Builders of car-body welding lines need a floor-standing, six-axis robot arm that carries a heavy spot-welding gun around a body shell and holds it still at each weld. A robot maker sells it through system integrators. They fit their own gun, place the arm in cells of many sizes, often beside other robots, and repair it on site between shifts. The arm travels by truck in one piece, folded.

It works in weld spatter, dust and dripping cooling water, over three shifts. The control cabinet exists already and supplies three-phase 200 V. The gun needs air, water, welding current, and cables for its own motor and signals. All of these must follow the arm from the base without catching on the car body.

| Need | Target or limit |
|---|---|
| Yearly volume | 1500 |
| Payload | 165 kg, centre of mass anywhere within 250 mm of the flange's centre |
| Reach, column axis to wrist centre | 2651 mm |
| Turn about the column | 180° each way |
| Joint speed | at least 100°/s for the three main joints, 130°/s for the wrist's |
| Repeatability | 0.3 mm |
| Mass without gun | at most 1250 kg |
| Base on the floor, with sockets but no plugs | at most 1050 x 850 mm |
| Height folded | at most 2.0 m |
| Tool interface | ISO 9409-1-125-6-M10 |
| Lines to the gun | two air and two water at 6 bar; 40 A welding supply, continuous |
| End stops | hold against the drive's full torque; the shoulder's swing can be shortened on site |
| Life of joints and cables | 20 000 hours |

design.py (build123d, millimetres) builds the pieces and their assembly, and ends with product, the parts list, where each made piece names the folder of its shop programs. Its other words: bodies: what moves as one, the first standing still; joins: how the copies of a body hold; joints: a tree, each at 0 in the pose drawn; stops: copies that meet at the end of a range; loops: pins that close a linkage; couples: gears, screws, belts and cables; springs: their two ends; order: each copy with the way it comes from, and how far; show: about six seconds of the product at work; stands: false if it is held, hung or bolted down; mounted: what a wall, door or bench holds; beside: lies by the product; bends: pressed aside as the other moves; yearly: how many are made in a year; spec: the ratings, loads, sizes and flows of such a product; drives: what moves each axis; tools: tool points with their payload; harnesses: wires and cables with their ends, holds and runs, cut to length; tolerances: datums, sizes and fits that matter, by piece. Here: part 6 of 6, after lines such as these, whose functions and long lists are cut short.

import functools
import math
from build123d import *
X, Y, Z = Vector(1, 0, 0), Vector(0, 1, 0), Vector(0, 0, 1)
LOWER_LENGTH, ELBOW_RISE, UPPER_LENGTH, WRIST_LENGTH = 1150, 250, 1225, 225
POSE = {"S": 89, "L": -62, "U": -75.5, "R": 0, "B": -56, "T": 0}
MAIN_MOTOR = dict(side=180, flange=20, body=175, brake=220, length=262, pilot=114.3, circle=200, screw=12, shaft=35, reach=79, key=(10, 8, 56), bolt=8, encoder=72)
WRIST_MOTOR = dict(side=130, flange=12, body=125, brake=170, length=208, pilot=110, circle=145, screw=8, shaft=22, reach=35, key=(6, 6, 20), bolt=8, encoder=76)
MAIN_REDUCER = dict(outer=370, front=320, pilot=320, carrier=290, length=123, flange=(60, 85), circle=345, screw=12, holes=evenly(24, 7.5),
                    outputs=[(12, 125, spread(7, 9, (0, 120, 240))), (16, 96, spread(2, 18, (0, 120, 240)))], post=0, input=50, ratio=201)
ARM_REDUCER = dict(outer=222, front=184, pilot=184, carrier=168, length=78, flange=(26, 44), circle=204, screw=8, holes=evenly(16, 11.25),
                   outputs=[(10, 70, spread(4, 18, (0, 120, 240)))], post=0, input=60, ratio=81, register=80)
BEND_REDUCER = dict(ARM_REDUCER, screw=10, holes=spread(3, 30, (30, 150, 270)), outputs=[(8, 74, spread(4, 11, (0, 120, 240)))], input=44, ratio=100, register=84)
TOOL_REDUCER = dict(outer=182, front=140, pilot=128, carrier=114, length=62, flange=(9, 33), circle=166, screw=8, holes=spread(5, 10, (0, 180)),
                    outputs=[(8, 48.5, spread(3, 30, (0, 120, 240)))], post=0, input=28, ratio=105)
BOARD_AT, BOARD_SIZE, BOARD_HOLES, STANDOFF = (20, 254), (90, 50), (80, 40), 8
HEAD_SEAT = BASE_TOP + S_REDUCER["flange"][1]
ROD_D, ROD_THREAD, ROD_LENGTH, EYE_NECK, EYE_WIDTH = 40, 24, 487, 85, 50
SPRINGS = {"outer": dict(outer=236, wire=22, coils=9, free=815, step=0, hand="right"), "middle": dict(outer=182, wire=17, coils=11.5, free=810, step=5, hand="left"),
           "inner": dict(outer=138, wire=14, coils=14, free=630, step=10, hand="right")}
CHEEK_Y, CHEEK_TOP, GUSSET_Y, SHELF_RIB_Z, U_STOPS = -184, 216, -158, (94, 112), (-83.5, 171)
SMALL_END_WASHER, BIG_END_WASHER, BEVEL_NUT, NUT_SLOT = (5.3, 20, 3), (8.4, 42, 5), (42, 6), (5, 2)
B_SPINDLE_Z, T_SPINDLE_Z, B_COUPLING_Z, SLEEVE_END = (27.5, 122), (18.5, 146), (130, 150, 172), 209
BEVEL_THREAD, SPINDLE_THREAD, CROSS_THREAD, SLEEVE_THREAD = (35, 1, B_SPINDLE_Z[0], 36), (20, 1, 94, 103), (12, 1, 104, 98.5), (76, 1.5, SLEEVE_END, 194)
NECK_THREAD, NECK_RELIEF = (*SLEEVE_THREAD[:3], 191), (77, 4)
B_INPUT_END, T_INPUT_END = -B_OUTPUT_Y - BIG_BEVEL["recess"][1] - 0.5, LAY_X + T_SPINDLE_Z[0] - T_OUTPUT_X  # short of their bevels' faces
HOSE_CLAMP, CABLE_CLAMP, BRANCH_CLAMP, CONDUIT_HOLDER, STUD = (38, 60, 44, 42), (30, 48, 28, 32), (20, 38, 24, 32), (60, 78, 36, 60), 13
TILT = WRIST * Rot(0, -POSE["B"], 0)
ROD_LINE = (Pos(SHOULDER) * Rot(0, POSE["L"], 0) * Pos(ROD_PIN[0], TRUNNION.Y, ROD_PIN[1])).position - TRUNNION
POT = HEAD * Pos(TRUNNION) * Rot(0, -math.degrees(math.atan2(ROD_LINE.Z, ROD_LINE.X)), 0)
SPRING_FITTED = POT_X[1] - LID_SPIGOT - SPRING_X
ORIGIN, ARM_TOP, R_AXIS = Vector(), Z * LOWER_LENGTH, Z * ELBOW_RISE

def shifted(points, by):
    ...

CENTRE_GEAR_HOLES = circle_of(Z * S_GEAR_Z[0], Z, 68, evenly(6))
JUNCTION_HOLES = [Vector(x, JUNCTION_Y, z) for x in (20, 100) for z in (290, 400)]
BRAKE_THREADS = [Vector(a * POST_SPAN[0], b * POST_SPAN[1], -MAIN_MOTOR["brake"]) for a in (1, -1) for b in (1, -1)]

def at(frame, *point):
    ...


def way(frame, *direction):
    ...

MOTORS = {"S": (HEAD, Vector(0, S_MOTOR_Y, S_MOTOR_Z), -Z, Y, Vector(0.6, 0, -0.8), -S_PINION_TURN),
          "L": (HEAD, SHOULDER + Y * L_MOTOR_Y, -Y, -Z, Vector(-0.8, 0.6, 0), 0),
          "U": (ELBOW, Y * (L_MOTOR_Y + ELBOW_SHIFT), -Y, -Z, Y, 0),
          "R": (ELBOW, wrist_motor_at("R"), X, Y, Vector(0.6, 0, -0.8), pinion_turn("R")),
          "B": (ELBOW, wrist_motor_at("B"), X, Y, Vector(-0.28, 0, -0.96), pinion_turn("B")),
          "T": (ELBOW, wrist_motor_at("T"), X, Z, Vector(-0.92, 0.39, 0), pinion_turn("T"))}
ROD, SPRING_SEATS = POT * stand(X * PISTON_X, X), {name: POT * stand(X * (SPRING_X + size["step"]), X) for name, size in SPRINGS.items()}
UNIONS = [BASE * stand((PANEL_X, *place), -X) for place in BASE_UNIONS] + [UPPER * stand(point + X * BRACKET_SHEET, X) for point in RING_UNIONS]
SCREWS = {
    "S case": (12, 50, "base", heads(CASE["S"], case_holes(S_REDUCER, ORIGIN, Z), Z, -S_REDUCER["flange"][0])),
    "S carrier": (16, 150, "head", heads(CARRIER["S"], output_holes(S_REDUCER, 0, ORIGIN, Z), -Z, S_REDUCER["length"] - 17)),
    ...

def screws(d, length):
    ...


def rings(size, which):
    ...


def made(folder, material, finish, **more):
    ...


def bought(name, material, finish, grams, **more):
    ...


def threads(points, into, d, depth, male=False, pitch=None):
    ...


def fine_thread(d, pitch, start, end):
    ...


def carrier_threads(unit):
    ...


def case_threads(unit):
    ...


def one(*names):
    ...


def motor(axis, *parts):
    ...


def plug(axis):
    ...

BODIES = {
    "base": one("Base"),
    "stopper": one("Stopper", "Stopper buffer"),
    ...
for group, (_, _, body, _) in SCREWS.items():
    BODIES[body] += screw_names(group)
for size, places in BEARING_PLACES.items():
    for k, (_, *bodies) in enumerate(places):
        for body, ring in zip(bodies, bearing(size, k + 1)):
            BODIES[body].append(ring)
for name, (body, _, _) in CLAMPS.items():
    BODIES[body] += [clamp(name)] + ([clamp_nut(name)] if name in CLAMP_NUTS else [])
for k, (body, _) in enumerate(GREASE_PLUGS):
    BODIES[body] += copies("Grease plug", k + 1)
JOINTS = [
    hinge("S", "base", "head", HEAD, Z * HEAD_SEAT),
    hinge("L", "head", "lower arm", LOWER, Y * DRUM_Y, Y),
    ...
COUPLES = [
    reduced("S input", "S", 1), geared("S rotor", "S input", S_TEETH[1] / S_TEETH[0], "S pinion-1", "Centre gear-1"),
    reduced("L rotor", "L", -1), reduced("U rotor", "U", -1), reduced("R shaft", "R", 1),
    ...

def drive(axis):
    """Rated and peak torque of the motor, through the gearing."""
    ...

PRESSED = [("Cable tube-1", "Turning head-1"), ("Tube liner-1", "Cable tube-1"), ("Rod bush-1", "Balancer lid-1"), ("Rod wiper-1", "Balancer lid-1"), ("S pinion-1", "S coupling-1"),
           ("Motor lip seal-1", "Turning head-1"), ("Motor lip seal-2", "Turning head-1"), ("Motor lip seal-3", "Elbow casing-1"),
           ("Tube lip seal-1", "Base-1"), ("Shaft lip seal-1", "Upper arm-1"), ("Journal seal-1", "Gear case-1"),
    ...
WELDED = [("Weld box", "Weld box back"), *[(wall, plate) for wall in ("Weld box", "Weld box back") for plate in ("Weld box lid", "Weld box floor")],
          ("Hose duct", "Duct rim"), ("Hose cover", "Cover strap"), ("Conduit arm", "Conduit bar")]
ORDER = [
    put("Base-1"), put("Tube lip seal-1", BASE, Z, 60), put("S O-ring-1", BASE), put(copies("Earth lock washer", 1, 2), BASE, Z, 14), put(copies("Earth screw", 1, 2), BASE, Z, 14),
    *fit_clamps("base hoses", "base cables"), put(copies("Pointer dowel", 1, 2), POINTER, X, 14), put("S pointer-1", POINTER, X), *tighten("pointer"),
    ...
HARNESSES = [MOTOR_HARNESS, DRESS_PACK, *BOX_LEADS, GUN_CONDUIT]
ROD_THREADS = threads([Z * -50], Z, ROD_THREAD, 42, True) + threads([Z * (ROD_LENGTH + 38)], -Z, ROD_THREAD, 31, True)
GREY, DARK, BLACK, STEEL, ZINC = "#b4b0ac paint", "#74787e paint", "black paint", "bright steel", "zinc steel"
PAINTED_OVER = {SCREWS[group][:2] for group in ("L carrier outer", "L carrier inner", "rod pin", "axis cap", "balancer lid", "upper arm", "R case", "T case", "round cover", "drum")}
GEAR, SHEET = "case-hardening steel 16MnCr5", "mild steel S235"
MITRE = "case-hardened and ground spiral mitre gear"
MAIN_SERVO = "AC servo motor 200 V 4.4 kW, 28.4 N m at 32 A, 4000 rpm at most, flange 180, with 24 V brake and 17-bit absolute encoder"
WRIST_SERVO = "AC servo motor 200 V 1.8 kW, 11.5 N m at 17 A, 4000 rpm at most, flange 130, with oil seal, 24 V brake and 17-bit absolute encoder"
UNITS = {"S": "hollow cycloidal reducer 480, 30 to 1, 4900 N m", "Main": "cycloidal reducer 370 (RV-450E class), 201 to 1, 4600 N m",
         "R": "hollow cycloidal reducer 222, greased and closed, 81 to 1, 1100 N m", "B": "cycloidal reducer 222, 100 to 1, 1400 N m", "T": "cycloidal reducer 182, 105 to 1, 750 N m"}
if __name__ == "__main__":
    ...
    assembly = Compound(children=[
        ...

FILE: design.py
        *rings("6010", "outer"),  # Bearing 6010 outer
        *rings("3207", "inner"),  # Bearing 3207 inner
        *rings("3207", "outer"),  # Bearing 3207 outer
        *rings("16010", "inner"),  # Bearing 16010 inner
        *rings("16010", "outer"),  # Bearing 16010 outer
        *rings("HK5020", "inner"),  # Bearing HK5020 inner
        *rings("HK5020", "outer"),  # Bearing HK5020 outer
        *rings("HK1816", "inner"),  # Bearing HK1816 inner
        *rings("HK1816", "outer"),  # Bearing HK1816 outer
        *rings("HK3520", "inner"),  # Bearing HK3520 inner
        *rings("HK3520", "outer"),  # Bearing HK3520 outer
        *rings("HK4020", "inner"),  # Bearing HK4020 inner
        *rings("HK4020", "outer"),  # Bearing HK4020 outer
        *screws(3, 6),  # Screw M3x6
        *screws(4, 8),  # Screw M4x8
        *screws(4, 16),  # Screw M4x16
        *screws(5, 12),  # Screw M5x12
        *screws(6, 10),  # Screw M6x10
        *screws(6, 12),  # Screw M6x12
        *screws(6, 16),  # Screw M6x16
        *screws(6, 20),  # Screw M6x20
        *screws(6, 90),  # Screw M6x90
        *screws(8, 16),  # Screw M8x16
        *screws(8, 20),  # Screw M8x20
        *screws(8, 22),  # Screw M8x22
        *screws(8, 25),  # Screw M8x25
        *screws(8, 30),  # Screw M8x30
        *screws(8, 35),  # Screw M8x35
        *screws(8, 100),  # Screw M8x100
        *screws(10, 25),  # Screw M10x25
        *screws(10, 30),  # Screw M10x30
        *screws(10, 35),  # Screw M10x35
        *screws(12, 40),  # Screw M12x40
        *screws(12, 50),  # Screw M12x50
        *screws(16, 50),  # Screw M16x50
        *screws(16, 150),  # Screw M16x150
        *screws(20, 55),  # Screw M20x55
    ])

product = {
    "name": "Six-axis spot-welding robot, 165 kg",
    "yearly": 1500,
    "pieces": {
        "Base": made("base", "ductile iron", DARK),
        "Turning head": made("turning_head", "ductile iron", GREY),
        "Lower arm": made("lower_arm", "ductile iron", GREY),
        "Balancer case": made("balancer_case", "ductile iron", GREY),
        "Elbow casing": made("elbow_casing", "aluminium A356", GREY),
        "Upper arm": made("upper_arm", "aluminium A356", GREY),
        "Wrist base": made("wrist_base", "ductile iron", GREY, threads=threads([X * -SLEEVE_END], X, NECK_THREAD[0], SLEEVE_END - NECK_THREAD[3], pitch=NECK_THREAD[1])),
        "Wrist body": made("wrist_body", "aluminium A356", GREY),
        "Gear case": made("gear_case", "aluminium A356", GREY),
        "Gear cover": made("gear_cover", "aluminium A356", GREY),
        "Round cover": made("round_cover", "aluminium A356", GREY),
        "Tool flange": made("tool_flange", "steel C45", "brass"),
        "Cable tube": made("cable_tube", "steel C45", STEEL),
        "Tube liner": made("tube_liner", "acetal (POM)", "white plastic"),
        "Centre gear": made("centre_gear", GEAR, STEEL),
        "S pinion": made("s_pinion", GEAR, STEEL),
        "S coupling": made("s_coupling", GEAR, STEEL),
        "Stopper": made("stopper", "alloy steel 42CrMo4", ZINC),
        "Stopper pin": made("stopper_pin", "alloy steel 42CrMo4", STEEL),
        "S dog": made("s_dog", "alloy steel 42CrMo4", GREY),
        "Stop block": made("stop_block", "steel C45", ZINC),
        "Rear stop block": made("rear_stop_block", "steel C45", ZINC),
        "Stop pin": made("stop_pin", "alloy steel 42CrMo4", "blackened steel"),
        "Guard post": made("guard_post", SHEET, "blackened steel"),
        "Trunnion pin": made("trunnion_pin", GEAR, GREY),
        "Rod pin": made("rod_pin", GEAR, GREY),
        "Axis cap": made("axis_cap", "mild steel S235", GREY),
        "Balancer lid": made("balancer_lid", "ductile iron", GREY),
        "Balancer rod": made("balancer_rod", "alloy steel 42CrMo4", "chrome", threads=ROD_THREADS),
        "Piston": made("piston", "ductile iron", STEEL),
        "Outer spring": made("outer_spring", "spring steel", BLACK),
        "Middle spring": made("middle_spring", "spring steel", BLACK),
        "Inner spring": made("inner_spring", "spring steel", BLACK),
        "Rod eye": made("rod_eye", "steel C45", "blackened steel", threads=threads([X * (7 - EYE_NECK)], X, ROD_THREAD, 36)),
        "R pinion": made("r_pinion", GEAR, STEEL),
        "B pinion": made("b_pinion", GEAR, STEEL),
        "T pinion": made("t_pinion", GEAR, STEEL),
        "R wheel": made("r_wheel", GEAR, STEEL),
        "B wheel": made("b_wheel", GEAR, STEEL),
        "T wheel": made("t_wheel", GEAR, STEEL),
        "R shaft": made("r_shaft", "steel C45", STEEL),
        "B shaft": made("b_shaft", "steel C45", STEEL),
        "T shaft": made("t_shaft", "steel C45", STEEL),
        "B spindle": made("b_spindle", "alloy steel 42CrMo4", STEEL, threads=fine_thread(*BEVEL_THREAD)),
        "B coupling": made("b_coupling", "alloy steel 42CrMo4", STEEL),
        "Bevel nut": made("bevel_nut", "steel C45", STEEL, threads=threads([ORIGIN], Z, BEVEL_THREAD[0], BEVEL_NUT[1], pitch=BEVEL_THREAD[1])),
        "T spindle": made("t_spindle", "steel C45", STEEL, threads=fine_thread(*SPINDLE_THREAD)),
        "Cross shaft": made("cross_shaft", "alloy steel 42CrMo4", STEEL, threads=fine_thread(*CROSS_THREAD)),
        "Side wheel": made("side_wheel", GEAR, STEEL),
        "Side pinion": made("side_pinion", GEAR, STEEL),
        "Neck sleeve": made("neck_sleeve", "steel C45", STEEL, threads=fine_thread(*SLEEVE_THREAD)),
        "Left drum guard": made("left_drum_guard", SHEET, DARK),
        "Right drum guard": made("right_drum_guard", SHEET, DARK),
        "Left drum panel": made("left_drum_panel", SHEET, DARK),
        "Right drum panel": made("right_drum_panel", SHEET, DARK),
        "Seam strip": made("seam_strip", SHEET, BLACK),
        "Side seam strip": made("seam_strip", SHEET, DARK),
        "Seam bar": made("seam_bar", SHEET, ZINC),
        "Hose duct": made("hose_duct", SHEET, DARK),
        "Duct rim": made("duct_rim", SHEET, DARK),
        "Hose cover": made("hose_cover", "aluminium 5052-H32", GREY),
        "Cover strap": made("cover_strap", "aluminium 5052-H32", GREY),
        "Connector plate": made("connector_plate", SHEET, DARK),
        "Battery hatch": made("battery_hatch", SHEET, DARK),
        "S pointer": made("s_pointer", SHEET, GREY),
        "Weld box": made("weld_box", SHEET, BLACK),
        "Weld box lid": made("weld_box_lid", SHEET, BLACK),
        "Weld box cover": made("weld_box_cover", SHEET, BLACK),
        "Weld box floor": made("weld_box_floor", SHEET, BLACK),
        "Weld box back": made("weld_box_back", SHEET, BLACK),
        "Weld box gasket": made("weld_box_gasket", "foam", "black rubber"),
        "Cable tray": made("cable_tray", SHEET, BLACK),
        "Motor guard": made("motor_guard", SHEET, BLACK),
        "Hose shelf": made("hose_shelf", SHEET, BLACK),
        "Hose stand": made("hose_stand", SHEET, BLACK),
        "Arm cover": made("arm_cover", SHEET, BLACK),
        "End cap": made("end_cap", SHEET, GREY),
        "Outrigger": made("outrigger", SHEET, BLACK),
        "Deck riser": made("deck_riser", SHEET, GREY),
        "Valve deck": made("valve_deck", SHEET, BLACK),
        "Port plate": made("port_plate", SHEET, GREY),
        "Chafe band": made("chafe_band", SHEET, BLACK),
        "Hose ring": made("hose_ring", SHEET, BLACK),
        "Conduit arm": made("conduit_arm", SHEET, BLACK),
        "Conduit plate": made("conduit_plate", SHEET, GREY),
        "Conduit bar": made("conduit_bar", SHEET, BLACK),
        "Battery board": made("battery_board", "FR4", "green plastic"),
        "Large bevel": bought(f"{MITRE}, module 2.5, 25 teeth, right hand, bore 35 H7 with keyway and recess", "alloy steel", STEEL, 280),
        "Large mating bevel": bought(f"{MITRE}, module 2.5, 25 teeth, left hand, bore 35 H7 with keyway and recess", "alloy steel", STEEL, 280),
        "Small bevel": bought(f"{MITRE}, module 2, 22 teeth, right hand, bore 15 H7 with keyway", "alloy steel", STEEL, 100),
        "Small mating bevel": bought(f"{MITRE}, module 2, 22 teeth, left hand, bore 15 H7 with keyway", "alloy steel", STEEL, 100),
        "Large shim": bought("shim ring DIN988 35 x 45 x 1", "steel", STEEL, 5),
        "Bearing shim": bought("shim ring DIN988 30 x 42 x 1", "steel", STEEL, 5),
        "Wave washer": bought("wave washer for preloading a 62 bearing, 53 x 61.5, free 5, 170 N at 3", "spring steel", STEEL, 5),
        "Spindle nut": bought("slotted lock nut DIN981 KM4, M20x1", "steel", STEEL, 19, threads=threads([ORIGIN], Z, 20, 6, pitch=1)),
        "Cross shaft nut": bought("slotted lock nut DIN981 KM1, M12x1", "steel", STEEL, 7, threads=threads([ORIGIN], Z, 12, 4, pitch=1)),
        "Small end washer": bought("hardened shaft end washer 5.3 x 20 x 3", "steel", STEEL, 7),
        "Large end washer": bought("hardened shaft end washer 8.4 x 42 x 5", "steel", STEEL, 52),
        "Circlip 50": bought("shaft circlip DIN 471 50 x 2, groove 47 x 2.15", "spring steel", "blackened steel", 10, flexible=True),
        "Rod bush": bought("self-lubricating bronze bush with graphite plugs, 40 x 50 x 70", "bronze", "bronze", 370),
        "Rod wiper": bought("steel-cased rod wiper 40 x 50 x 7, nbr", "rubber", "black rubber", 14),
        "Grease nipple": bought("short cone-headed lubricating nipple M10x1, hexagon 11", "steel", ZINC, 7, threads=threads([ORIGIN], -Z, 10, 5.5, True, 1)),
        "U buffer": bought("polyurethane stop buffer 50 x 20, 90 Shore A, on an M10 stud", "rubber", "black rubber", 85, threads=threads([ORIGIN], -Z, 10, 15, True)),
        "Stopper buffer": bought("polyurethane buffer rod 14 x 30, 90 Shore A", "rubber", "black rubber", 5.5),
        "Dog dowel": bought("hardened dowel pin ISO8734 16 m6 x 50", "steel", STEEL, 78),
        "Hexagon plug": bought("hexagon screw plug DIN910 M20x1.5, steel", "steel", ZINC, 68, threads=threads([ORIGIN], -Z, 20, 14, True, 1.5)),
        "Stop pin screw": {"bought": "ISO4026 M10x16"},
        "Arm washer": {"bought": "ISO7089 M10", "finish": GREY},
        "Journal seal": bought("rotary shaft seal 50 x 58 x 4, type G, single lip, nbr", "rubber", "black rubber", 4.5),
        "Motor lip seal": bought("rotary shaft seal 50 x 72 x 8, type A, fkm", "rubber", "black rubber", 32),
        "Tube lip seal": bought("rotary shaft seal 95 x 120 x 12, type A, nbr", "rubber", "black rubber", 90),
        "Shaft lip seal": bought("rotary shaft seal 50 x 65 x 8, type A, nbr", "rubber", "black rubber", 24),
        "Pinion key": bought("parallel key DIN6885 A 10 x 8 x 36, steel C45", "steel", STEEL, 21),
        "Wide key": bought("low parallel key DIN6885-3 A 8 x 5 x 20, steel C45", "steel", STEEL, 6),
        "Wheel key": bought("parallel key DIN6885 A 5 x 5 x 14, steel C45", "steel", STEEL, 2.5),
        "T wheel key": bought("parallel key DIN6885 A 6 x 6 x 18, steel C45", "steel", STEEL, 4.7),

        "Long key": bought("low parallel key DIN6885-3 A 8 x 5 x 25, steel C45", "steel", STEEL, 7),
        "Thrust washer": bought("sintered bronze thrust washer 18 x 28 x 3", "bronze", "bronze", 8),
        "Large thrust washer": bought("sintered bronze thrust washer 35 x 50 x 3", "bronze", "bronze", 22),
        "Keeper washer": bought("large or penny washer ISO7093 M6, 18 x 1.6, zinc steel", "steel", ZINC, 3),
        "Earth lock washer": bought("serrated lock washer DIN6798 A6.4, zinc steel", "steel", ZINC, 0.4),
        "Earth screw": {"bought": "ISO4762 M6x12", "finish": ZINC},
        "Earth nut": {"bought": "ISO4032 M6"},
        "Grommet": bought("open cable grommet, bore 28, for a 35 hole in 3 mm sheet, EPDM", "rubber", "black rubber", 7),
        "Pointer dowel": bought("hardened dowel pin ISO8734 5 m6 x 12", "steel", STEEL, 1.8),
        "Eye screw": {"bought": "ISO4026 M6x10"},
        "S O-ring": bought("O-ring 405 x 2.5, NBR 70", "rubber NBR", "black rubber", 8),
        "Main O-ring": bought("O-ring 315 x 2.5, NBR 70", "rubber NBR", "black rubber", 6),
        "Arm O-ring": bought("O-ring 158 x 2.5, NBR 70", "rubber NBR", "black rubber", 3),
        "Small key": bought("parallel key DIN6885 A 5 x 5 x 22, steel C45", "steel", STEEL, 4),
        "Pinion washer": bought("hardened shaft end washer 8.4 x 27 x 5", "steel", STEEL, 20),
        "Bevel shim": bought("shim ring DIN988 15 x 21 x 1", "steel", STEEL, 1),
        "Gear spacer": bought("ground spacer ring 15 x 20 x 9, picked for the bearings' preload", "steel", STEEL, 9),
        "Piston nut": bought("all-metal lock nut M24, class 10", "steel", ZINC, 110, threads=threads([ORIGIN], Z, ROD_THREAD, 21.5)),
        "Grease plug": bought("taper screw plug DIN906 M10x1, steel, hexagon socket 5", "steel", ZINC, 4, threads=threads([ORIGIN], -Z, 10, 8, True, 1)),
        "Table plug": bought("slotted nylon blanking plug M16", "PA6", "white plastic", 5, threads=threads([ORIGIN], -Z, 16, 10, True)),
        "Hose clamp": bought("rubber-lined hose clamp 38 on an M8 stud", "steel", ZINC, 210, threads=threads([ORIGIN], -Z, 8, STUD, True)),
        "Cable clamp": bought("rubber-lined cable clamp 30 on an M8 stud", "steel", ZINC, 90, threads=threads([ORIGIN], -Z, 8, STUD, True)),
        "Branch clamp": bought("rubber-lined cable clamp 20 on an M8 stud", "steel", ZINC, 60, threads=threads([ORIGIN], -Z, 8, STUD, True)),
        "Conduit holder": bought("conduit clamp 60 on an M8 stud", "PA6", "black plastic", 120, threads=threads([ORIGIN], -Z, 8, STUD, True)),
        "Nut M8": {"bought": "ISO4032 M8"},
        "Power plug": bought("elbow plug MS3108, 6 pins, 46 A", "aluminium", "#23261f paint", 140),
        "Bulkhead socket": bought("heavy-duty bulkhead socket, size 24B, with a frame for six modules and an earth terminal", "aluminium", "aluminium", 320),
        "Hose union": bought("push-in bulkhead union for 12 mm hose, M20x1", "brass", "#1f56b0 plastic", 48, threads=threads([ORIGIN], -Z, 20, 14, True, 1)),
        "Welding socket": bought("round primary welding socket, 3 pins, 100 A, M32x1", "aluminium", "aluminium", 160, threads=threads([ORIGIN], -Z, 32, 16, True, 1)),
        "User socket": bought("capped round service socket, M20x1", "aluminium", BLACK, 45, threads=threads([ORIGIN], -Z, 20, 12, True, 1)),
        "Gun socket": bought("capped round signal socket, 6 pins, M20x1", "aluminium", "grey plastic", 35, threads=threads([ORIGIN], -Z, 20, 12, True, 1)),
        "Gun motor socket": bought("round power socket, 6 pins, 14 A, M20x1", "aluminium", "#1f56b0 plastic", 45, threads=threads([ORIGIN], -Z, 20, 12, True, 1)),
        "Panel nut": bought("thin panel nut M20x1, hexagon 24, 4 thick, brass", "brass", "nickel", 6, threads=threads([ORIGIN], Z, 20, 4, pitch=1)),
        "Socket nut": bought("thin panel nut M32x1, hexagon 38, 5 thick, brass", "brass", "nickel", 18, threads=threads([ORIGIN], Z, 32, 5, pitch=1)),
        "Standoff": bought("hexagon standoff M3 x 8, male and female", "brass", "brass", 1.5, threads=threads([ORIGIN], -Z, 3, 4, True) + threads([Z * STANDOFF], -Z, 3, 6.5)),
        "Junction box": bought("junction box 230 x 205 x 86, IP65, with a terminal rail, three M17 sockets and a three-hole gland M25", "aluminium", "light grey paint", 2100, threads=threads(JUNCTION_HOLES, Y, 6, 6)),
        "Valve unit": bought("hand-set cooling water flow valve for a welding gun", "brass", "#8a7a55 paint", 2400, threads=threads([X * 40, X * -40], Z, 8, 14)),
        "Main motor stator": bought(MAIN_SERVO, "steel", BLACK, 14500),
        "Main motor rotor": bought(MAIN_SERVO, "steel", STEEL, 6000, threads=threads([Z * MAIN_MOTOR["reach"]], -Z, MAIN_MOTOR["bolt"], 20)),
        "Main motor brake": bought(MAIN_SERVO, "steel", BLACK, 4000, threads=threads(BRAKE_THREADS, Z, 6, 16)),
        "Main motor encoder": bought(MAIN_SERVO, "steel", BLACK, 500),
        "Wrist motor stator": bought(WRIST_SERVO, "steel", BLACK, 6000),
        "Wrist motor rotor": bought(WRIST_SERVO, "steel", STEEL, 2300, threads=threads([Z * WRIST_MOTOR["reach"]], -Z, WRIST_MOTOR["bolt"], 20)),
        "Wrist motor brake": bought(WRIST_SERVO, "steel", BLACK, 1800),
        "Wrist motor encoder": bought(WRIST_SERVO, "steel", BLACK, 400),
        "S reducer case": bought(UNITS["S"], "alloy steel", "blackened steel", 28000),
        "S reducer carrier": bought(UNITS["S"], "alloy steel", STEEL, 48000),
        "S reducer input": bought(UNITS["S"], "alloy steel", STEEL, 7000, threads=threads(shifted(CENTRE_GEAR_HOLES, Z * -HEAD_SEAT), -Z, 8, 12)),
        "S reducer main bearing": bought(UNITS["S"], "alloy steel", STEEL, 2000),
        "S reducer disc": bought(UNITS["S"], "alloy steel", STEEL, 19000),
        "S reducer crank": bought(UNITS["S"], "alloy steel", STEEL, 1300),
        "Main reducer case": bought(UNITS["Main"], "alloy steel", "blackened steel", 9700),
        "Main reducer carrier": bought(UNITS["Main"], "alloy steel", STEEL, 32000, threads=carrier_threads(MAIN_REDUCER)),
        "Main reducer input": bought(UNITS["Main"], "alloy steel", STEEL, 1700),
        "Main reducer main bearing": bought(UNITS["Main"], "alloy steel", STEEL, 1100),
        "Main reducer disc": bought(UNITS["Main"], "alloy steel", STEEL, 9600),
        "Main reducer crank": bought(UNITS["Main"], "alloy steel", STEEL, 1200),
        "R reducer case": bought(UNITS["R"], "alloy steel", GREY, 2400),
        "R reducer carrier": bought(UNITS["R"], "alloy steel", GREY, 6100, threads=carrier_threads(ARM_REDUCER)),
        "R reducer input": bought(UNITS["R"], "alloy steel", STEEL, 830),
        "R reducer main bearing": bought(UNITS["R"], "alloy steel", STEEL, 190),
        "R reducer disc": bought(UNITS["R"], "alloy steel", STEEL, 1800),
        "R reducer crank": bought(UNITS["R"], "alloy steel", STEEL, 140),
        "B reducer case": bought(UNITS["B"], "alloy steel", GREY, 3200, threads=case_threads(BEND_REDUCER)),
        "B reducer carrier": bought(UNITS["B"], "alloy steel", GREY, 7000, threads=carrier_threads(BEND_REDUCER)),
        "B reducer input": bought(UNITS["B"], "alloy steel", STEEL, 640, threads=threads([Z * B_INPUT_END], -Z, 8, 18)),
        "B reducer main bearing": bought(UNITS["B"], "alloy steel", STEEL, 190),
        "B reducer disc": bought(UNITS["B"], "alloy steel", STEEL, 1900),
        "B reducer crank": bought(UNITS["B"], "alloy steel", STEEL, 230),
        "T reducer case": bought(UNITS["T"], "alloy steel", GREY, 2500, threads=case_threads(TOOL_REDUCER)),
        "T reducer carrier": bought(UNITS["T"], "alloy steel", GREY, 2600, threads=carrier_threads(TOOL_REDUCER)),
        "T reducer input": bought(UNITS["T"], "alloy steel", STEEL, 130, threads=threads([Z * T_INPUT_END], Z, 5, 11)),
        "T reducer main bearing": bought(UNITS["T"], "alloy steel", STEEL, 77),
        "T reducer disc": bought(UNITS["T"], "alloy steel", STEEL, 700),
        "T reducer crank": bought(UNITS["T"], "alloy steel", STEEL, 94),
        "Bearing 30202 inner": bought("taper roller bearing 30202, 15 x 35 x 11.75", "bearing steel", STEEL, 34),
        "Bearing 30202 outer": bought("taper roller bearing 30202, 15 x 35 x 11.75", "bearing steel", STEEL, 16),
        "Bearing 3004 inner": bought("double-row angular contact ball bearing 3004-2RS, 20 x 42 x 16", "bearing steel", STEEL, 32),
        "Bearing 3004 outer": bought("double-row angular contact ball bearing 3004-2RS, 20 x 42 x 16", "bearing steel", STEEL, 62),
        "Bearing 6908 inner": bought("deep-groove ball bearing 6908-2RS, 40 x 62 x 12", "bearing steel", STEEL, 42),
        "Bearing 6908 outer": bought("deep-groove ball bearing 6908-2RS, 40 x 62 x 12", "bearing steel", STEEL, 70),
        "Bearing 6010 inner": bought("deep-groove ball bearing 6010, 50 x 80 x 16", "bearing steel", STEEL, 90),
        "Bearing 6010 outer": bought("deep-groove ball bearing 6010, 50 x 80 x 16", "bearing steel", STEEL, 170),
        "Bearing 3207 inner": bought("double-row angular contact ball bearing 3207-2RS, 35 x 72 x 27", "bearing steel", STEEL, 155),
        "Bearing 3207 outer": bought("double-row angular contact ball bearing 3207-2RS, 35 x 72 x 27", "bearing steel", STEEL, 285),
        "Bearing 16010 inner": bought("deep-groove ball bearing 16010, 50 x 80 x 10", "bearing steel", STEEL, 60),
        "Bearing 16010 outer": bought("deep-groove ball bearing 16010, 50 x 80 x 10", "bearing steel", STEEL, 120),
        "Bearing HK5020 inner": bought("drawn cup needle bearing HK5020, 50 x 58 x 20", "bearing steel", STEEL, 32),
        "Bearing HK5020 outer": bought("drawn cup needle bearing HK5020, 50 x 58 x 20", "bearing steel", STEEL, 38),
        "Bearing HK1816 inner": bought("drawn cup needle bearing HK1816-2RS, sealed both sides, 18 x 24 x 16", "bearing steel", STEEL, 8),
        "Bearing HK1816 outer": bought("drawn cup needle bearing HK1816-2RS, sealed both sides, 18 x 24 x 16", "bearing steel", STEEL, 10),
        "Bearing HK3520 inner": bought("drawn cup needle bearing HK3520-2RS, sealed both sides, 35 x 42 x 20", "bearing steel", STEEL, 18),
        "Bearing HK3520 outer": bought("drawn cup needle bearing HK3520-2RS, sealed both sides, 35 x 42 x 20", "bearing steel", STEEL, 23),
        "Bearing HK4020 inner": bought("drawn cup needle bearing HK4020-2RS, sealed both sides, 40 x 47 x 20", "bearing steel", STEEL, 22.95),
        "Bearing HK4020 outer": bought("drawn cup needle bearing HK4020-2RS, sealed both sides, 40 x 47 x 20", "bearing steel", STEEL, 28.05),
        **{f"Screw M{d}x{length}": {"bought": f"ISO4762 M{d}x{length}", "finish": GREY if (d, length) in PAINTED_OVER else "blackened steel"} for d, length, _, _ in SCREWS.values()},
    },
    "bodies": BODIES,
    "joins": [[*pair, "press"] for pair in PRESSED] + [[*one(*pair), "weld"] for pair in WELDED]
    + [[plug(a), *motor(a, "stator"), "press"] for a in MOTORS],  # pushed on, and locked by their coupling nuts
    "joints": JOINTS,
    "loops": [{"between": ["rod", "lower arm"], "at": at(POT, X * ROD_LINE.length), "axis": way(POT, Y)}],
    "couples": COUPLES,
    "springs": [{"copy": f"{name.title()} spring-1", "from": ["rod", at(seat, ORIGIN)], "to": ["balancer", at(seat, Z * (SPRING_FITTED - 2 * SPRINGS[name]["step"]))]} for name, seat in SPRING_SEATS.items()],
    "stops": [{"joint": "U", "at": stop - POSE["U"], "between": [f"U buffer-{k + 1}", "Lower arm-1"]} for k, stop in enumerate(U_STOPS)],
    "bends": [["Stopper buffer-1", "Base-1"], ["Stopper buffer-1", "S dog-1"]],
    "drives": [drive(axis) for axis in MOTORS],
    "tools": [{"on": "Tool flange-1", "at": at(TILT, X * WRIST_LENGTH), "payload_kg": 165}],
    "harnesses": HARNESSES,
    "order": ORDER,
    "show": [{"move": {"L": 62, "U": 75, "B": 56}, "seconds": 1.3},
             {"move": {"S": -45, "L": 95, "U": 85, "R": 0, "B": -5, "T": 90}, "seconds": 1.1},
             {"move": {"S": -70, "L": 104, "U": 100, "R": 70, "B": 10, "T": 200}, "seconds": 0.9},
             {"move": {"S": 35, "L": 80, "U": 115, "R": -80, "B": 120, "T": -60}, "seconds": 1.5},
             {"move": {"S": 0, "L": 0, "U": 0, "R": 0, "B": 0, "T": 0}, "seconds": 1.5}],
    "tolerances": {"together": [["Turning head", "S dog"], ["Base", "S pointer"]]},
    "stands": False,
    "mounted": ["Base-1"],
    "beside": one("Hose cover", "Cover strap"),
    "spec": {"grams": 1100000, "volts": 200, "mates": [["Tool flange-1", "PCD 125"]],
             "loads": [{"on": "Tool flange-1", "newtons": 1620, "way": [0, 0, -1], "at": at(TILT, X * WRIST_LENGTH)}],
             "flows": [{"of": medium, "bar": 6, "in": at(UNIONS[k], Z * 30), "out": at(UNIONS[k + 4], Z * 30), "bore": 7} for k, medium in enumerate(("air", "air", "water", "water"))]},
}
